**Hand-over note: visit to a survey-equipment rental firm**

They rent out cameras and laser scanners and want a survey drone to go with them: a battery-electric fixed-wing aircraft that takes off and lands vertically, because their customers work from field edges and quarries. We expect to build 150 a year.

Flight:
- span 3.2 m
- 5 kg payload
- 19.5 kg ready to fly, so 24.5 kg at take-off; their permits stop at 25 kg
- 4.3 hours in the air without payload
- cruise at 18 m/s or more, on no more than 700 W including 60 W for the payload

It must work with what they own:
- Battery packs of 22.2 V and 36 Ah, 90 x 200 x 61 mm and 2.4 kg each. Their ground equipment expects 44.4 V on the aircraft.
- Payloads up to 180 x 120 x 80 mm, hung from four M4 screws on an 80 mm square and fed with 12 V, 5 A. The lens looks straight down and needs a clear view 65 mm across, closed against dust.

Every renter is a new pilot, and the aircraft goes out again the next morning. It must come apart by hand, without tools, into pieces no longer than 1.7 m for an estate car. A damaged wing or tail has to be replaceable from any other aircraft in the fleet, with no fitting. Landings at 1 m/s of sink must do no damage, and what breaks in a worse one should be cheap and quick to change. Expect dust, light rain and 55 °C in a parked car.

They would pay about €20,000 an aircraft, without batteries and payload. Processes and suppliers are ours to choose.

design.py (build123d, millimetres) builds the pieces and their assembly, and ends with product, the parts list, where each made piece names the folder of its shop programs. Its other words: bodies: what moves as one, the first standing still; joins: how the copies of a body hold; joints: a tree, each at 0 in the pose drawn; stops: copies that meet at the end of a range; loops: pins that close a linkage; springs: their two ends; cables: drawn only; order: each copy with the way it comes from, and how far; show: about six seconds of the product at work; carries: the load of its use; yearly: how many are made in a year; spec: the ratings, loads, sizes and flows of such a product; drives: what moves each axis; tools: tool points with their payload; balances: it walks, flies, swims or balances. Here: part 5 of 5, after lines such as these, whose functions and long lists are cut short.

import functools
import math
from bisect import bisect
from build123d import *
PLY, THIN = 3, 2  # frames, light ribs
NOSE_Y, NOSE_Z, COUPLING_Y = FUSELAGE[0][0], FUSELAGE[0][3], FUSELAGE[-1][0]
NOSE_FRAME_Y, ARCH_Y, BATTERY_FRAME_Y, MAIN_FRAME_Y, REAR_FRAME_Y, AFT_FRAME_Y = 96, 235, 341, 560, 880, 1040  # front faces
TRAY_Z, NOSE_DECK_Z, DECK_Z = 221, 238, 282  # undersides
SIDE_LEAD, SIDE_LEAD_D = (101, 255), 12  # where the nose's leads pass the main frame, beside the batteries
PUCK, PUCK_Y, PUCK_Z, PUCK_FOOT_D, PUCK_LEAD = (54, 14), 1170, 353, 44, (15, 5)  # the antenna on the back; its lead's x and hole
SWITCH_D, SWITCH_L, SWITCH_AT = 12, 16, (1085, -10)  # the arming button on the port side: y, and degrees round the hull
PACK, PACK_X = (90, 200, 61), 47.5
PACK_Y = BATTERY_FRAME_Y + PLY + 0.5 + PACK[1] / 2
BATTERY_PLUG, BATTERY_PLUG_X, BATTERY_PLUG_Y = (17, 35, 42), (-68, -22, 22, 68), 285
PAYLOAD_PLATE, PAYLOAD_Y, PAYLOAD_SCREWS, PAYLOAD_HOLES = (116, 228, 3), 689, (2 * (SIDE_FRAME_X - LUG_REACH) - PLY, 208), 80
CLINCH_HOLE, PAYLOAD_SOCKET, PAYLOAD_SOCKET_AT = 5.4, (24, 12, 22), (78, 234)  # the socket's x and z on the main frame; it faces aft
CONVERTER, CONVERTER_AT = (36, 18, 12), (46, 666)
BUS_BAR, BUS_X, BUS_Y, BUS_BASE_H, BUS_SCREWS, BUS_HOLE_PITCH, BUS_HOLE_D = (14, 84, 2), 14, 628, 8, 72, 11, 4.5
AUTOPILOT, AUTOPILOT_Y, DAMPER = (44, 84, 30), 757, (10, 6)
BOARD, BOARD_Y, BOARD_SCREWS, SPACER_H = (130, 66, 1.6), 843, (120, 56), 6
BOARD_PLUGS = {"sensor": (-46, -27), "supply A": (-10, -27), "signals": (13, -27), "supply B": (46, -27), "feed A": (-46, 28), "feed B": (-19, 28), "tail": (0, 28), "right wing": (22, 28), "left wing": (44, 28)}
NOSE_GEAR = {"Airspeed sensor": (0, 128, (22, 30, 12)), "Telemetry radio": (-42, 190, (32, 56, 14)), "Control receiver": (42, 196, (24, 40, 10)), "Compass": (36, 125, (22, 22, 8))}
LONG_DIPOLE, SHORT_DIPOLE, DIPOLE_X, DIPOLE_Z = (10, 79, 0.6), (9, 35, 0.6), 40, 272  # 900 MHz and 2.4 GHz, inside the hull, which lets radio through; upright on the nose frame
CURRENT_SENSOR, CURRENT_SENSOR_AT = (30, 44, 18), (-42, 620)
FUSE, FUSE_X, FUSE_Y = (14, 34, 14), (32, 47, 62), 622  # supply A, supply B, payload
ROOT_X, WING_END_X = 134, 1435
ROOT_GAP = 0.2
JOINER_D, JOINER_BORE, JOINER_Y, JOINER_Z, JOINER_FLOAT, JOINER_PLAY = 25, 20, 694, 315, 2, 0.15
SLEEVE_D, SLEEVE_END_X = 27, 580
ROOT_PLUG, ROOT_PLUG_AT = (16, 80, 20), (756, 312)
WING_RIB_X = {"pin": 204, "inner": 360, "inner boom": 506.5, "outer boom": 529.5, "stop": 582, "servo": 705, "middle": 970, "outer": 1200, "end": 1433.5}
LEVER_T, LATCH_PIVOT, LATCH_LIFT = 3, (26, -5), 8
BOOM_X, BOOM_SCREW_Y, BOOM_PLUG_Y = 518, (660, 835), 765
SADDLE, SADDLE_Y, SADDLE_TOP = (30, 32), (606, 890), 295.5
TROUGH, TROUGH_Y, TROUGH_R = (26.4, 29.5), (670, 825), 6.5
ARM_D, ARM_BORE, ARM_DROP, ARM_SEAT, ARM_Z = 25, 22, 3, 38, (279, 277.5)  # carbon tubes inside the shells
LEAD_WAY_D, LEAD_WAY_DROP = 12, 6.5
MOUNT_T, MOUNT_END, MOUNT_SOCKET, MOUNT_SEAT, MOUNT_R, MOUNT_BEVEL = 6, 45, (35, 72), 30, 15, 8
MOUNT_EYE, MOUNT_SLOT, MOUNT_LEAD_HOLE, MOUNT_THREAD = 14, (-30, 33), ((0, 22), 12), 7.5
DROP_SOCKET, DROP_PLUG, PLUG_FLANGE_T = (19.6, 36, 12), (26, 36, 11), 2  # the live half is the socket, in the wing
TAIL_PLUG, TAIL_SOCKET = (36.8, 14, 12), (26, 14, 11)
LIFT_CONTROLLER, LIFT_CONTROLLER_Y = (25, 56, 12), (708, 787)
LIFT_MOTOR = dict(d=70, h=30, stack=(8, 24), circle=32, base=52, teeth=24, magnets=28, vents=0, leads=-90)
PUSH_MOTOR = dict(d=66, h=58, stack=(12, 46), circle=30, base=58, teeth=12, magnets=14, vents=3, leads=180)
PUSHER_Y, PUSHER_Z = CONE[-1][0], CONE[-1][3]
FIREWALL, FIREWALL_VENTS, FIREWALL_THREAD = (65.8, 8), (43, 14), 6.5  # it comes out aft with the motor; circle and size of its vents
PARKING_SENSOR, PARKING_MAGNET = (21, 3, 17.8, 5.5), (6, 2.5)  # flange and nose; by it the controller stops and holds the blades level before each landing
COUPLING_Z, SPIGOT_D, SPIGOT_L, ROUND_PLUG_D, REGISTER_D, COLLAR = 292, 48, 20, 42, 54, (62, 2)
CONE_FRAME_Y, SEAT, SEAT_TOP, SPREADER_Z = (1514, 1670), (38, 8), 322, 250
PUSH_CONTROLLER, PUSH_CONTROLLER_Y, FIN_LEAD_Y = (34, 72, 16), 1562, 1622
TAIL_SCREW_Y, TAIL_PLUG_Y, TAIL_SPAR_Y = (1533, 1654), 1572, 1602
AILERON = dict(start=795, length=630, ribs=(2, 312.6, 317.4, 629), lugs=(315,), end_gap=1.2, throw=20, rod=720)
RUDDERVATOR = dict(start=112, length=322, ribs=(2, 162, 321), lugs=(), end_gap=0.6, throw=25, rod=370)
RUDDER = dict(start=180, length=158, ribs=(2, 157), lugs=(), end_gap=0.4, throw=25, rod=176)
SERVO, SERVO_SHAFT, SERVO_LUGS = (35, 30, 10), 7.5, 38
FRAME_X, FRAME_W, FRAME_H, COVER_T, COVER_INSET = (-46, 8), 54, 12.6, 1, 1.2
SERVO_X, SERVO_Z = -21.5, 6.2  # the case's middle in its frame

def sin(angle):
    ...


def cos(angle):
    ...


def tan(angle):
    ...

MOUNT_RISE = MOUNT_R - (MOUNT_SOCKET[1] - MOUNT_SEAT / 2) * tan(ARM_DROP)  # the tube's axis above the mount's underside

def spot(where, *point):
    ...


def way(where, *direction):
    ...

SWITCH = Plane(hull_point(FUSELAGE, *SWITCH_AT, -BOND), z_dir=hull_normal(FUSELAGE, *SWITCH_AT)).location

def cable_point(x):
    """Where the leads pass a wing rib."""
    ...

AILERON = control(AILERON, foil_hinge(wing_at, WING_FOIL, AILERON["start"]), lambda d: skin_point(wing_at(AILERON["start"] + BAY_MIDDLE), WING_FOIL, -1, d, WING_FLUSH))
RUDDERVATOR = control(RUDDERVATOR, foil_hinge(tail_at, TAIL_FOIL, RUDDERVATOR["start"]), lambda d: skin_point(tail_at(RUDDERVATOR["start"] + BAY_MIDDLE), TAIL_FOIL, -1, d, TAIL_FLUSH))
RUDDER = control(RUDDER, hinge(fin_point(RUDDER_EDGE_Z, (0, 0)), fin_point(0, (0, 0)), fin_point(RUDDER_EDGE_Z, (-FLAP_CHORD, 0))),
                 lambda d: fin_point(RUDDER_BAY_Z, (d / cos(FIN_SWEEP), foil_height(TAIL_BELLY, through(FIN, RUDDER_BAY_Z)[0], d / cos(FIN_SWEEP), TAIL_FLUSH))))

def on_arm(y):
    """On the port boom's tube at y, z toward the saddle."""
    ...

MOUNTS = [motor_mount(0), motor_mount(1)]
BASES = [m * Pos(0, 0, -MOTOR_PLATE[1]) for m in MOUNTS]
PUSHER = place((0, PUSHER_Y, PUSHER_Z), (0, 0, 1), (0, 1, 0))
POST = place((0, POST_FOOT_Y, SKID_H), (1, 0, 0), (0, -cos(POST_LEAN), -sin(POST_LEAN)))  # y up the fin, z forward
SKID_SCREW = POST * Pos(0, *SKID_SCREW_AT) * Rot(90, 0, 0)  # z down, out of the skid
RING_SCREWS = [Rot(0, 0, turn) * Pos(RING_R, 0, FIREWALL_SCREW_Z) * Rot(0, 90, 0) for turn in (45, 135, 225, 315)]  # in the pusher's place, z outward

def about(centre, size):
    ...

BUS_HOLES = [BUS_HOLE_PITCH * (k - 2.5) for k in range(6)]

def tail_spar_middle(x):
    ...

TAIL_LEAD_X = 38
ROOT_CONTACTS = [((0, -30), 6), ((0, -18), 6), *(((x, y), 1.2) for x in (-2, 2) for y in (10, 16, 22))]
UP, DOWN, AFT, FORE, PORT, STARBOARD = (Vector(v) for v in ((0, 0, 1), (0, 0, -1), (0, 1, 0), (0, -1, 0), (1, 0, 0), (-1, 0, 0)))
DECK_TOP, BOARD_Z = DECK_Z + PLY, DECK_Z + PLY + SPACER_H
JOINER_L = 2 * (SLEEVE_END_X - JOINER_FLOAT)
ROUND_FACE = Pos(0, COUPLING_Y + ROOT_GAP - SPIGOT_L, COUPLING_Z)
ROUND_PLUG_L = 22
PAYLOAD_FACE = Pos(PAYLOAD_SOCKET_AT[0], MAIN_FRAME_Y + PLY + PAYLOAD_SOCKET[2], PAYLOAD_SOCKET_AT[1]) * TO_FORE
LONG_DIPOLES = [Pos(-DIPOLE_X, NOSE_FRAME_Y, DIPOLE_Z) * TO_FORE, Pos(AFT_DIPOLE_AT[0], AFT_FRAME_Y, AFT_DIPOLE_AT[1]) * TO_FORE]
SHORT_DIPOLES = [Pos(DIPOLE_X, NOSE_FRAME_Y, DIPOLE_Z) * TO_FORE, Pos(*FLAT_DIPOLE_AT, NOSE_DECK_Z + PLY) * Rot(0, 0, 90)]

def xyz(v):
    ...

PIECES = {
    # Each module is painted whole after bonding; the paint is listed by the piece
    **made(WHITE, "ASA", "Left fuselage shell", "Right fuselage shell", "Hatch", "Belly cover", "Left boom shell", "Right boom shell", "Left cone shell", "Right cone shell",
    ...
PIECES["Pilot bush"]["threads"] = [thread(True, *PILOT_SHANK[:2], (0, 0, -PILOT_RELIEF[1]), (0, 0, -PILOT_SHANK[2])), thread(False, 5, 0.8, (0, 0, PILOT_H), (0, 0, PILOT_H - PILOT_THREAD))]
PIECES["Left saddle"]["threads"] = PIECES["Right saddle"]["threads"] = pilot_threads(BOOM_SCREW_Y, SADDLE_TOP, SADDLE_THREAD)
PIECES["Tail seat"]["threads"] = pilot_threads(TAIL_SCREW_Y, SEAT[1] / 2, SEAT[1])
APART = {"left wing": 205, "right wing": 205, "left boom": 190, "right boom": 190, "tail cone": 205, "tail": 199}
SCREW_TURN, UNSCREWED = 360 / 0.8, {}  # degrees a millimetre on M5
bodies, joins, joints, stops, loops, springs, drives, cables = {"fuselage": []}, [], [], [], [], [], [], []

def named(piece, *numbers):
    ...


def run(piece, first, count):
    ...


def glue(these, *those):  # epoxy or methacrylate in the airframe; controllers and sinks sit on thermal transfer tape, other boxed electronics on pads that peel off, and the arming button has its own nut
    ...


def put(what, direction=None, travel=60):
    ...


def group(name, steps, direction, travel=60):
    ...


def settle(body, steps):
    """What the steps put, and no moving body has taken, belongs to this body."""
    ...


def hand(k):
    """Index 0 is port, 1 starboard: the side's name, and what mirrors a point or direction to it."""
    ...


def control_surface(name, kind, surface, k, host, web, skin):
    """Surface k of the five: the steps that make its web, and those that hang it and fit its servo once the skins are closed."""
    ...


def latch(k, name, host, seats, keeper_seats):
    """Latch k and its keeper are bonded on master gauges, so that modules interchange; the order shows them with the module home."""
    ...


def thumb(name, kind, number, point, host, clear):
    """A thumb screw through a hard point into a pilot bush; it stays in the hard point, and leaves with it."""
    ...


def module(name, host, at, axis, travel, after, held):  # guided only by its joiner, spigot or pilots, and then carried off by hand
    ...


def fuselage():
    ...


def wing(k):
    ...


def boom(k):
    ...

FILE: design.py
def tail_cone():
    shells = port, stbd = "Left cone shell-1", "Right cone shell-1"
    frames, ring, seat, spreader = ["Front cone frame-1", "Rear cone frame-1"], "Cone plate-1", "Tail seat-1", "Heat spreader-1"
    motor = ["Pusher motor stator-1", "Pusher motor rotor-1", *named("Pusher motor bearing", 1, 2)]
    turning = ["Pusher propeller-1", "Pusher washer-1", "Pusher nut-1"]
    lugs, fit = control_surface("rudder", "Rudder", RUDDER, 4, "tail cone", "Rudder web-1", stbd)
    linings = ["Cone back tape-1", "Cone belly tape-1", "Inlet duct-1", "Firewall ring-1"]
    post, sensor, magnet, rails = "Fin post-1", "Parking sensor-1", "Parking magnet-1", named("Seat rail", 1, 2)
    glue([ring, *frames, *linings, post, "Fin rib-1", "Rudder web-1", "Skid block-1"], *shells), glue(port, stbd), glue(frames, seat), glue(seat, "Tail socket-1")
    glue(spreader, frames[0], post), glue(post, "Skid block-1"), glue(sensor, "Firewall-1"), glue(magnet, motor[1])
    glue(rails, *frames), glue(rails[0], port), glue(rails[1], stbd)
    glue("Pusher controller-1", spreader, "Heat sink-5"), glue(ring, "Coupling spigot-1", "Coupling key-1"), glue("Coupling spigot-1", "Cone plug-1")
    bodies["pusher"] = [motor[1], magnet, *turning]
    joints.append({"name": "pusher", "type": "hinge", "on": "tail cone", "moves": "pusher", "at": [0, PUSHER_Y + 24, PUSHER_Z], "axis": [0, 1, 0]})
    drives.append({"joint": "pusher", "by": motor[:2], "rated": 1.8, "peak": 2.7, "speed": 7000 * 6, "brake": False})  # 0.048 N m/A at 38 and 56 A
    # The controller limits the current: the propeller turns 5700 rpm standing, and 7000 only in flight. It parks the blades level, 250 above the ground, until the aircraft has climbed.
    steps = [put(port), put(linings, STARBOARD, 100),
             *group("cone ring", [put(ring), put(["Coupling spigot-1", "Coupling key-1"], AFT), put("Cone plug-1", AFT)], STARBOARD, 120),
             *group("cone frames", [put(spreader), put("Pusher controller-1", UP), put("Heat sink-5", UP), put(frames[0], FORE), put(post, AFT), put(seat, UP), put(frames[1], AFT),
                                    put(["Tail socket-1", *named("Pilot bush", 5, 6), *rails], UP)], STARBOARD, 100),
             put(["Fin rib-1", "Skid block-1"], STARBOARD), *group("rudder web", lugs, STARBOARD), put(stbd, STARBOARD, 100), put("Tail skid-1", way(POST, 0, -1, 0), 20), put("Skid screw-1", way(SKID_SCREW, 0, 0, 1), 20), *fit,
             *group("pusher drive", [put("Firewall-1"), put(motor, AFT), put(run("Motor screw, thread lock", 0, 4), FORE, 30), put(magnet, FORE, 20), put(sensor, FORE, 20)], AFT),
             *(put(f"Firewall screw, thread lock-{k + 1}", way(PUSHER * screw, 0, 0, 1), 20) for k, screw in enumerate(RING_SCREWS)), *(put(copy, AFT) for copy in turning)]
    steps = group("tail cone", settle("tail cone", steps), AFT, 100)
    latches = ["left cone latch", "right cone latch"]
    for k, latch_name in enumerate(latches):
        steps += latch(4 + k, latch_name, "tail cone", [ring, shells[k]], ["Coupling plate-1"])
    module("tail cone", "fuselage", Vector(0, COUPLING_Y - SPIGOT_L / 2, COUPLING_Z), AFT, APART["tail cone"], dict.fromkeys(latches, LATCH_LIFT), ["Latch lever-5", "Latch keeper-5"])
    return steps


def tail():
    upper, lower, spar, plug = "Upper tail skin-1", "Lower tail skin-1", "Tail spar-1", "Tail plug-1"
    centre, middle, end = (named(f"{name} tail rib", 1, 2) for name in ("Centre", "Middle", "End"))
    points, webs, tips = ["Front tail hard point-1", "Rear tail hard point-1"], named("Ruddervator web", 1, 2), ["Left tail tip-1", "Right tail tip-1"]
    glue([*centre, *middle, *end, *webs, *tips, spar, "Tail nose tape-1"], upper, lower), glue(upper, lower), glue(centre, spar, plug, *points), glue(middle, spar)
    steps, later = [put(lower), put("Tail nose tape-1", UP), *group("tail centre", [put(centre[0]), put([*points, plug], STARBOARD), put(centre[1], STARBOARD)], UP), put(spar, UP), put(middle + end, UP)], [put(upper, UP)]
    for k in (0, 1):
        label, side = hand(k)
        lugs, fit = control_surface(f"{label} ruddervator", "Ruddervator", RUDDERVATOR, 2 + k, "tail", webs[k], lower)
        glue(tips[k], end[k])
        steps += group(f"{label} ruddervator web", lugs, UP)
        later += [put(tips[k], side(PORT)), *fit]
    steps = settle("tail", steps + later)
    free = {**thumb("front tail screw", "tail", 1, points[0], "tail cone", APART["tail"]), **thumb("rear tail screw", "tail", 2, points[1], "tail cone", APART["tail"])}
    module("tail", "tail cone", Vector(0, TAIL_PLUG_Y, SEAT_TOP), UP, APART["tail"], free, ["Tail thumb screw-1", "Pilot bush-5"])
    return [*group("tail", steps, UP, 80), put(named("Tail thumb screw", 1, 2), UP, 60)]


first, last = fuselage()
bodies["joiner"] = ["Wing joiner-1"]
joints.append({"name": "joiner", "type": "slide", "on": "fuselage", "moves": "joiner", "at": [0, JOINER_Y, JOINER_Z], "axis": [1, 0, 0], "range": [0, SLEEVE_END_X + ROOT_X + 10], "comes_out": True,
               "after": {"left front latch": LATCH_LIFT, "left rear latch": LATCH_LIFT, "left wing": JOINER_L + 20}})
order = [*first, *wing(0), *wing(1), *boom(0), *boom(1), *tail_cone(), *tail(), *last]
depth = lambda body: 0 if body == "fuselage" else 1 + depth(next(j["on"] for j in joints if j["moves"] == body))
joints = sorted(joints, key=lambda j: depth(j["moves"]))


# ================================================================ Wiring
# Rails
#   44.4 V (50.4 V full), 72 Ah: two strings of two 6S packs, each pack on a 180 A anti-spark plug; 100 A in the hover, 16 A in the cruise, 308 A for seconds with all five motors at their peak.
#     Each string keeps its own pair of 8 AWG leads as far as the bus bars, the plus leads through the 400 A Hall sensor. The packs are assumed to carry their own protection, and the drives have no other fuse yet: each string still needs one.
#     Three thin leads leave the bars, each through a 5 A fuse of its own: supply A and supply B of the power board, and the payload's converter.
#   5 V A and 5 V B, 3 A each: a converter on supply A and one on supply B, to the autopilot's two supply inputs. The autopilot feeds the GNSS puck,
#     compass, airspeed sensor, radio, receiver and arming switch, each by a lead of its own; rail A also feeds the current sensor.
#   7.4 V wings and 7.4 V tail, 3 A each: two more converters on supply B. Each of the board's four converters has a branch fuse.
#   12 V payload, 5 A: from its converter to the payload socket, where a lead from the autopilot brings trigger, time pulse and serial data.
# Drives
#   Lift motors, 63 A peak each and 126 A a wing: bus bars, 8 AWG, wing and boom connectors of 150 A, an 80 A controller in the saddle, three phase leads in the boom tube.
#   Pusher, 56 A peak: bus bars, a twisted pair of 10 AWG, cone socket and plug, the 100 A controller in the inlet's air, three phase leads through the firewall.
#   Aileron servos, 1 A each: 7.4 V wings and their signal, by the wing plugs. Rudder and ruddervator servos, 1 A each: 7.4 V tail, by the cone and tail plugs.
#   All ten signals go from the autopilot by one lead to the power board, which deals them out. The motors have no brakes, and the lift motors no sensors;
#   the pusher's parking sensor has 5 V and a lead from its controller, and the servos have their own potentiometers. The arming switch and the receiver's stop channel cut all ten signals; the battery plugs cut the supply.
# Radio
#   Telemetry, 900 MHz: coax to two upright dipoles, one ahead of the packs and one behind the wing. Control, 2.4 GHz: coax to two dipoles in the nose, square to each other.
# Each motor's leads part at bullet connectors beside its base, and each servo's at a plug in its frame; the leads end on the cases
# Leads wear braided sleeve where they pass metal, are tied to the frames, and have a loop of slack at each piece that comes out; they are drawn bare and taut
BEND = 3.3  # radius, in diameters
HEAVY, MAINS, PHASE, SIGNAL, SERVO_LEAD, COAX = 6.5, 5, 4.5, 3, 2.4, 1.8  # diameters: 8, 10 and 12 AWG in silicone, light leads, and RG178
SERVO_CORES = ("black", "red", "orange")  # return, 7.4 V, signal
POLES = {"red": -BUS_X, "black": BUS_X}


def cable(body, d, colour, *corners, side=Vector):
    """Straight runs, with a bend at each corner; three colours make a lead of three cores."""
    points = [side(Vector(p)) for p in corners]
    runs = [(b - a).normalized() for a, b in zip(points, points[1:])]
    stations = [(points[0], runs[0])]
    for p, u, v in zip(points[1:], runs, runs[1:]):
        half = u.get_angle(v) / 2
        leg = max(BEND * d * tan(half), d)
        crown = [(p + (v - u).normalized() * leg * tan(half / 2), (u + v).normalized())] if half > 15 else []
        stations += [(p - u * leg, u), *crown, (p + v * leg, v)]
    stations.append((points[-1], runs[-1]))
    kept = [s for s, after in zip(stations, stations[1:]) if (after[0] - s[0]).dot(s[1]) > 0.5] + stations[-1:]
    cores = [(colour, d, 0, 0)] if isinstance(colour, str) else [(c, d / 2, *at) for c, at in zip(colour, bundle(d / 2))]
    for core, size, a, b in cores:
        beside, line = Plane(points[0], z_dir=runs[0]).x_dir, []
        for p, t in kept:
            beside = (beside - t * beside.dot(t)).normalized()
            line.append([body, xyz(p + beside * a + t.cross(beside) * b), xyz(t)])
        cables.append({"d": size, "finish": f"{core} rubber", "through": line})


def over(start, end, z):
    """Up from one terminal, across at z, and down to another."""
    return [start, (*start[:2], z), (*end[:2], z), end]

def bus(colour, k):
    return (POLES[colour], BUS_Y + BUS_HOLES[k], DECK_TOP + BUS_BASE_H + BUS_BAR[2])


def board_plug(name, dx=0.0):
    x, y = BOARD_PLUGS[name]
    return (x + dx, BOARD_Y + y, BOARD_Z + BOARD[2] + 7)


def autopilot(x, y):
    return (x, AUTOPILOT_Y + y, DECK_TOP + DAMPER[1] + AUTOPILOT[2])


def servo_end(surface):
    return [spot(surface["bay"], x, 0, SERVO_Z + 1) for x in (FRAME_X[0] - 9, SERVO_X - SERVO[0] / 2)]


def bundle(d):
    """Three leads bundled in a triangle: across, and up."""
    return [(0.6 * d * cos(turn), 0.6 * d * sin(turn)) for turn in (270, 30, 150)]


def wire_fuselage():
    wire = functools.partial(cable, "fuselage")
    (link_y, main_y), low, front, riser = about(BATTERY_PLUG_Y, 18), TRAY_Z - 9, PACK_Y - PACK[1] / 2, MAIN_FRAME_Y + 9
    sensor = lambda x, y: (CURRENT_SENSOR_AT[0] + x, CURRENT_SENSOR_AT[1] + y, DECK_TOP + CURRENT_SENSOR[2])
    fuse = lambda k, y: (FUSE_X[k], FUSE_Y + y, DECK_TOP + FUSE[2])
    converter = lambda x, y: (CONVERTER_AT[0] + x, CONVERTER_AT[1] + y, DECK_TOP + CONVERTER[2])
    inner, outer = (about(x, 7) for x in BATTERY_PLUG_X[2:])
    socket_x, (socket_y, socket_z), cone_y = ROOT_X - ROOT_PLUG[2], ROOT_PLUG_AT, ROUND_FACE.position.Y - 0.4 - ROUND_PLUG_L
    for k, s in enumerate((1, -1)):
        for xs, z, colours in ((inner, 277, ("red", "black")), (outer, 330, ("black", "red"))):
            for x, y, colour in zip(xs, (link_y, main_y), colours):
                wire(HEAVY, colour, (s * x, front, z), (s * x, y, z), (s * x, y, low + BATTERY_PLUG[2]))
        wire(HEAVY, "yellow", *over((s * inner[0], link_y, low), (s * outer[0], link_y, low), low - 22))
        for colour, x, z, lane, end in (("black", inner[1], 180, 7.5 + 3.75 * s, bus("black", 1 + k)), ("red", outer[1], 190, 3.75 * s - 7.5, sensor(6 * s - 2, -17))):
            top = 326 + 7 * k
            under = [(s * x, main_y, z), (s * 19, BATTERY_FRAME_Y - 8, z), (lane, 390, z), (lane, 435, 170), (lane, 495, 170), (lane, 530, 192), (lane, riser, 192)]  # the tray and the leg beam
            wire(HEAVY, colour, (s * x, main_y, low), *under, (lane, riser, top), (*end[:2], top), end)
        wire(HEAVY, "red", *over(sensor(-11, 5 + BUS_HOLE_PITCH * k), bus("red", 4 + k), 326))
        for colour, hole, (at, _), x, z in zip(POLES, (3 - k, 3 + k), ROOT_CONTACTS, (53, 46), (356, 363)):
            y, end = socket_y + at[1], bus(colour, hole)
            wire(HEAVY, colour, (s * socket_x, y, socket_z), (s * x, y, socket_z), (s * x, y, z), (*end[:2], z), end)
        start, y = board_plug(f"{hand(k)[0]} wing"), socket_y + 16
        wire(4, "grey", start, (*start[:2], 318), (s * 40, BOARD_Y - 20, 318), (s * 40, y, socket_z), (s * socket_x, y, socket_z))
    for (colour, x), hole in zip(POLES.items(), (1, 5)):
        lane, pin, start, z = math.copysign(MAINS / 2, x), math.copysign(8, x), bus(colour, hole), COUPLING_Z - 7
        wire(MAINS, colour, start, (*start[:2], 346), (lane, JOINER_Y, 346), (lane, 800, 346), (lane, REAR_FRAME_Y - 10, 328), (lane, 980, z), (lane, cone_y - 40, z), (pin, cone_y - 15, z), (pin, cone_y, z))
    plus, minus = bus("red", 0), bus("black", 0)
    for k, name in enumerate(("supply A", "supply B", "payload")):
        wire(SERVO_LEAD, "red", plus, (*plus[:2], 309), (BUS_X, plus[1] - 11, 309), (*fuse(k, -10)[:2], 309), fuse(k, -10))
        for colour, start, dx in (("red", fuse(k, 10), 2.5), ("black", minus, -2.5)):
            lane, z = 28 + 6 * k + dx / 2, 315
            if name == "payload":
                wire(SERVO_LEAD, colour, *over(start, converter(10 + dx, -4), z))
            else:
                end = board_plug(name, dx)
                wire(SERVO_LEAD, colour, start, (*start[:2], z), (lane, FUSE_Y + 28, z), (lane, JOINER_Y - 20, 332), (lane, BOARD_Y - 48, 330), (*end[:2], 328), end)
    for start, dx in ((converter(-10, 4), 3), (autopilot(18, -38), 8)):  # the payload's 12 V, and its trigger and data
        end = spot(PAYLOAD_FACE, dx, PAYLOAD_SOCKET[1] / 2, PAYLOAD_SOCKET[2] - 6)
        wire(SIGNAL, "grey", start, (*start[:2], 340), (64, 640 + dx, 344), (end.X, end.Y, 344), end)
    start = board_plug("tail")
    wire(4, "grey", start, (*start[:2], 316), (-10, 900, 316), (-10, 980, COUPLING_Z + 8), (0, AFT_FRAME_Y - 10, COUPLING_Z + 8), (0, cone_y, COUPLING_Z + 8))
    wire(SERVO_LEAD, "grey", *over(sensor(6, 16), (-62, 690, 0), 334)[:3], (-62, 760, 334), (*board_plug("sensor")[:2], 334), board_plug("sensor"))
    for name, d, x in (("feed A", SIGNAL, -16), ("feed B", SIGNAL, -8), ("signals", 4, 12)):
        wire(d, "grey", *over(board_plug(name), autopilot(x, 28), 336))
    x, end = PUCK_LEAD[0], autopilot(10, 16)
    wire(SIGNAL, "black", (x, PUCK_Y, PUCK_Z), (x, PUCK_Y, 328), (x, AFT_FRAME_Y - 20, 328), (x, REAR_FRAME_Y - 10, 338), (*end[:2], 343), end)
    for (x, y, size), lane, dz in zip(NOSE_GEAR.values(), (-26, -32, 32, 26), (1.7, -1.7, -1.7, 1.7)):  # along the sides, clear of the batteries' way out
        start, end = (x, y + size[1] / 2 - 3, NOSE_DECK_Z + PLY + size[2]), autopilot(lane / 2, -30 + abs(lane) / 4)
        beside = [(66, ARCH_Y + 3, 276), (SIDE_LEAD[0], BATTERY_PLUG_Y + 10, SIDE_LEAD[1]), (SIDE_LEAD[0], MAIN_FRAME_Y + 20, SIDE_LEAD[1]), (84, 610, 350)]
        wire(SIGNAL, "grey", start, (*start[:2], 276 + dz), *((math.copysign(u, lane), v, w + dz) for u, v, w in beside), (lane, 650, 372), (*end[:2], 372), end)
    feed = lambda dipole, out=0: spot(dipole, 0, 0, LONG_DIPOLE[2] + out)
    radio, receiver = ((x, y - size[1] / 2, NOSE_DECK_Z + PLY + size[2] / 2) for x, y, size in (NOSE_GEAR[name] for name in ("Telemetry radio", "Control receiver")))
    for s, (x, y, z), dipole in ((-1, radio, LONG_DIPOLES[0]), (1, receiver, SHORT_DIPOLES[0])):  # through the nose frame's eye
        wire(COAX, "black", (x, y, z), (x, y - 12, z), (s * 20, NOSE_FRAME_Y + 20, DIPOLE_Z), (s * 20, NOSE_FRAME_Y - 12, DIPOLE_Z), feed(dipole, 12), feed(dipole))
    wire(COAX, "black", *over((receiver[0] + 8, receiver[1] + 3, receiver[2] + 5), tuple(feed(SHORT_DIPOLES[1])), 260))
    (x, y, z), (lead_x, lead_z) = radio, SIDE_LEAD
    wire(COAX, "black", (x - 10, y + 3, z + 7), (x - 10, y + 3, 270), (-69, ARCH_Y + 3, 272), (-lead_x - 3.4, BATTERY_PLUG_Y + 10, lead_z), (-lead_x - 3.4, MAIN_FRAME_Y + 22, lead_z), (-86, 616, 347),
         (-38, 656, 372), (-38, 760, 372), (-38, REAR_FRAME_Y - 12, 330), (-38, REAR_FRAME_Y + 20, 326), feed(LONG_DIPOLES[1], 30), feed(LONG_DIPOLES[1]))
    end = autopilot(18, 8)
    wire(SIGNAL, "grey", spot(SWITCH, 0, 0, -SWITCH_L), spot(SWITCH, 0, 0, -SWITCH_L - 25), (24, AFT_FRAME_Y - 10, 290), (24, REAR_FRAME_Y + 10, 337), (24, BOARD_Y - 30, 337), (*end[:2], 337), end)
    x, y, size = NOSE_GEAR["Airspeed sensor"]
    for s in (1, -1):
        wire(SIGNAL, "white", (1.5 * s, 30, NOSE_Z), (1.5 * s, 45, NOSE_Z), (4 * s, 85, 268), (4 * s, y - 8, 268), (4 * s, y - 8, NOSE_DECK_Z + PLY + size[2]))


def wire_wing(k):
    label, side = hand(k)
    x0, (y0, z0), rib = ROOT_X + ROOT_GAP + ROOT_PLUG[2], ROOT_PLUG_AT, WING_RIB_X
    for d, colour, y, lane in ((HEAVY, "red", -30, -11), (HEAVY, "black", -18, -4), (SIGNAL, "grey", 12, 2.5), (SERVO_LEAD, SERVO_CORES, 20, 7.5)):
        at = lambda name, dx=0: cable_point(rib[name]) + Vector(dx, lane, 0)
        path = [(x0, y0 + y, z0), (x0 + 10, y0 + y, z0), at("pin", -12), at("inner"), at("inner boom", -25)]
        if d == SERVO_LEAD:
            path += [at("outer boom", 8), at("stop"), at("servo", 9), *servo_end(AILERON)]
        else:  # on to the boom's socket
            path.append((BOOM_X, at("inner boom").Y, SADDLE_TOP + 0.2 + DROP_SOCKET[2] + d / 2))
        cable(f"{label} wing", d, colour, *path, side=side)
    for j, s in enumerate((-1, 1)):
        wire = functools.partial(cable, f"{label} boom", side=side)
        y, lid, z = BOOM_PLUG_Y + s * DROP_PLUG[1] / 2, SADDLE_TOP - TROUGH[1] + LIFT_CONTROLLER[2], SADDLE_TOP - 4.5
        for d, colour, x in ((PHASE, "red", -6), (PHASE, "black", 6), (SERVO_LEAD, "grey", 0)):
            wire(d, colour, (BOOM_X + x, y, z), (BOOM_X + x, y + 10 * s, z), (BOOM_X + x, y + 26 * s, lid))
        mouth, reach = on_arm(SADDLE_Y[j]), abs(LIFT_CONTROLLER_Y[j] - SADDLE_Y[j]) - LIFT_CONTROLLER[1] / 2
        for colour, (a, b) in zip(("blue", "yellow", "white"), bundle(PHASE)):
            in_saddle = [spot(mouth, a, 0, along) + Vector(0, 0, b - drop) for along, drop in ((reach, LEAD_WAY_DROP + 0.5), (ARM_SEAT + 6, LEAD_WAY_DROP - 0.6), (0, 3))]
            in_mount = [spot(MOUNTS[j], -s * a, along, MOUNT_RISE + along * tan(ARM_DROP) + b) for along in (MOUNT_SOCKET[1], MOUNT_LEAD_HOLE[0][1] - b)]
            wire(PHASE, colour, *in_saddle, *in_mount, spot(BASES[j], -s * a, MOUNT_LEAD_HOLE[0][1] - b, -LIFT_MOTOR["stack"][0]))


def wire_tail():
    wire = functools.partial(cable, "tail cone")
    y0, z0, lid = ROUND_FACE.position.Y + ROUND_PLUG_L, COUPLING_Z, SPREADER_Z + THIN + PUSH_CONTROLLER[2]
    front, back = about(PUSH_CONTROLLER_Y, PUSH_CONTROLLER[1])
    vent = PUSHER_Z - FIREWALL_VENTS[0] / 2
    for colour, x in (("red", -8), ("black", 8)):
        wire(MAINS, colour, (x, y0, z0 - 7), (x, y0 + 40, z0 - 7), (x, front - 60, lid - 4), (x, front, lid - 4))
    for colour, (a, b) in zip(("blue", "yellow", "white"), bundle(PHASE)):
        wire(PHASE, colour, (a, back, lid - 4 + b), (a, CONE_FRAME_Y[1] + 15, lid - 2 + b), (a, PUSHER_Y - 30, vent + b), (a, PUSHER_Y + PUSH_MOTOR["stack"][0], vent + b))
    wire(SERVO_LEAD, "grey", (12, back, lid - 4), (12, back + 20, lid - 4), (12, CONE_FRAME_Y[0] + 120, PUSHER_Z), (12, PUSHER_Y - 60, PUSHER_Z), (0, PUSHER_Y - 30, PUSHER_Z), spot(PUSHER, 0, 0, -FIREWALL[1] - PARKING_SENSOR[1]))
    signal = lambda x: [(x, y0, z0 + 8), (x, y0 + 40, z0 + 8), (x, front - 60, z0 - 4)]
    wire(SERVO_LEAD, "grey", *signal(4), (4, front + 10, z0 - 4), (4, front + 10, lid))
    wire(4, "grey", *signal(0), (0, TAIL_PLUG_Y, z0 - 4), (0, TAIL_PLUG_Y, SEAT_TOP - TAIL_SOCKET[2]))
    wire(SERVO_LEAD, SERVO_CORES, *signal(-4), (-8, FIN_LEAD_Y, z0 - 4), (-6.2, FIN_LEAD_Y, SPREADER_Z - 2), *servo_end(RUDDER))
    for k in (0, 1):
        z, spar_z = 342.5, tail_spar_middle(TAIL_LEAD_X)
        cable("tail", SERVO_LEAD, SERVO_CORES, (2, TAIL_PLUG_Y, SEAT_TOP + 0.2 + TAIL_PLUG[2]), (2, TAIL_PLUG_Y, z), (TAIL_LEAD_X, TAIL_PLUG_Y, z + 2), (TAIL_LEAD_X, TAIL_SPAR_Y + 12, spar_z), *servo_end(RUDDERVATOR), side=hand(k)[1])


wire_fuselage(), wire_wing(0), wire_wing(1), wire_tail()

ROTORS = {"left front rotor": -1, "left rear rotor": 1, "right front rotor": 1, "right rear rotor": -1}  # their sense, seen from above
spin = lambda turns: {name: 360 * turns * sense for name, sense in ROTORS.items()}
steer = lambda roll, pitch, yaw: {"left aileron": roll, "right aileron": roll, "left ruddervator": pitch, "right ruddervator": -pitch, "rudder": yaw}
LIFTED = {joint["name"]: LATCH_LIFT for joint in joints if joint["name"].endswith("latch")}
SCREWS_OUT = {joint["name"]: joint["range"][1] for joint in joints if joint["type"] == "screw"}

product = {
    "name": "VTOL compound-wing survey drone, 3.2 m span",
    "yearly": 150,
    "pieces": PIECES,
    "bodies": bodies,
    "joins": joins,
    "joints": joints,
    "stops": stops,
    "loops": loops,
    "springs": springs,
    "drives": drives,
    "tools": [{"on": "Payload plate-1", "at": [0, PAYLOAD_Y, DECK_Z - PAYLOAD_PLATE[2]], "payload_kg": 5}],
    "carries": [{"on": ["Payload plate-1"], "newtons": 49}],
    "balances": True,
    "cables": cables,
    "order": order,
    "show": [{"move": spin(4), "seconds": 1.5, "steady": True},  # lift off
             {"move": {**spin(6), "pusher": 1080, **steer(20, 25, 25)}, "seconds": 1.2, "steady": True},  # transition
             {"move": {"pusher": 2520, **steer(-20, -25, -25)}, "seconds": 1.2, "steady": True},  # cruise on the wing
             {"move": {**spin(9), "pusher": 2970, **steer(0, 0, 0)}, "seconds": 1.2, "steady": True},  # land, with the pusher parked level
             {"move": {**LIFTED, **UNSCREWED}, "seconds": 0.5},
             {"move": {**APART, **SCREWS_OUT}, "seconds": 1.4}],  # into its seven modules
    "spec": {"size": [3200, None, None], "grams": 19500,
             "volts": 44.4, "watts": 700, "run_hours": 4.3, "use": "outdoor"},
}
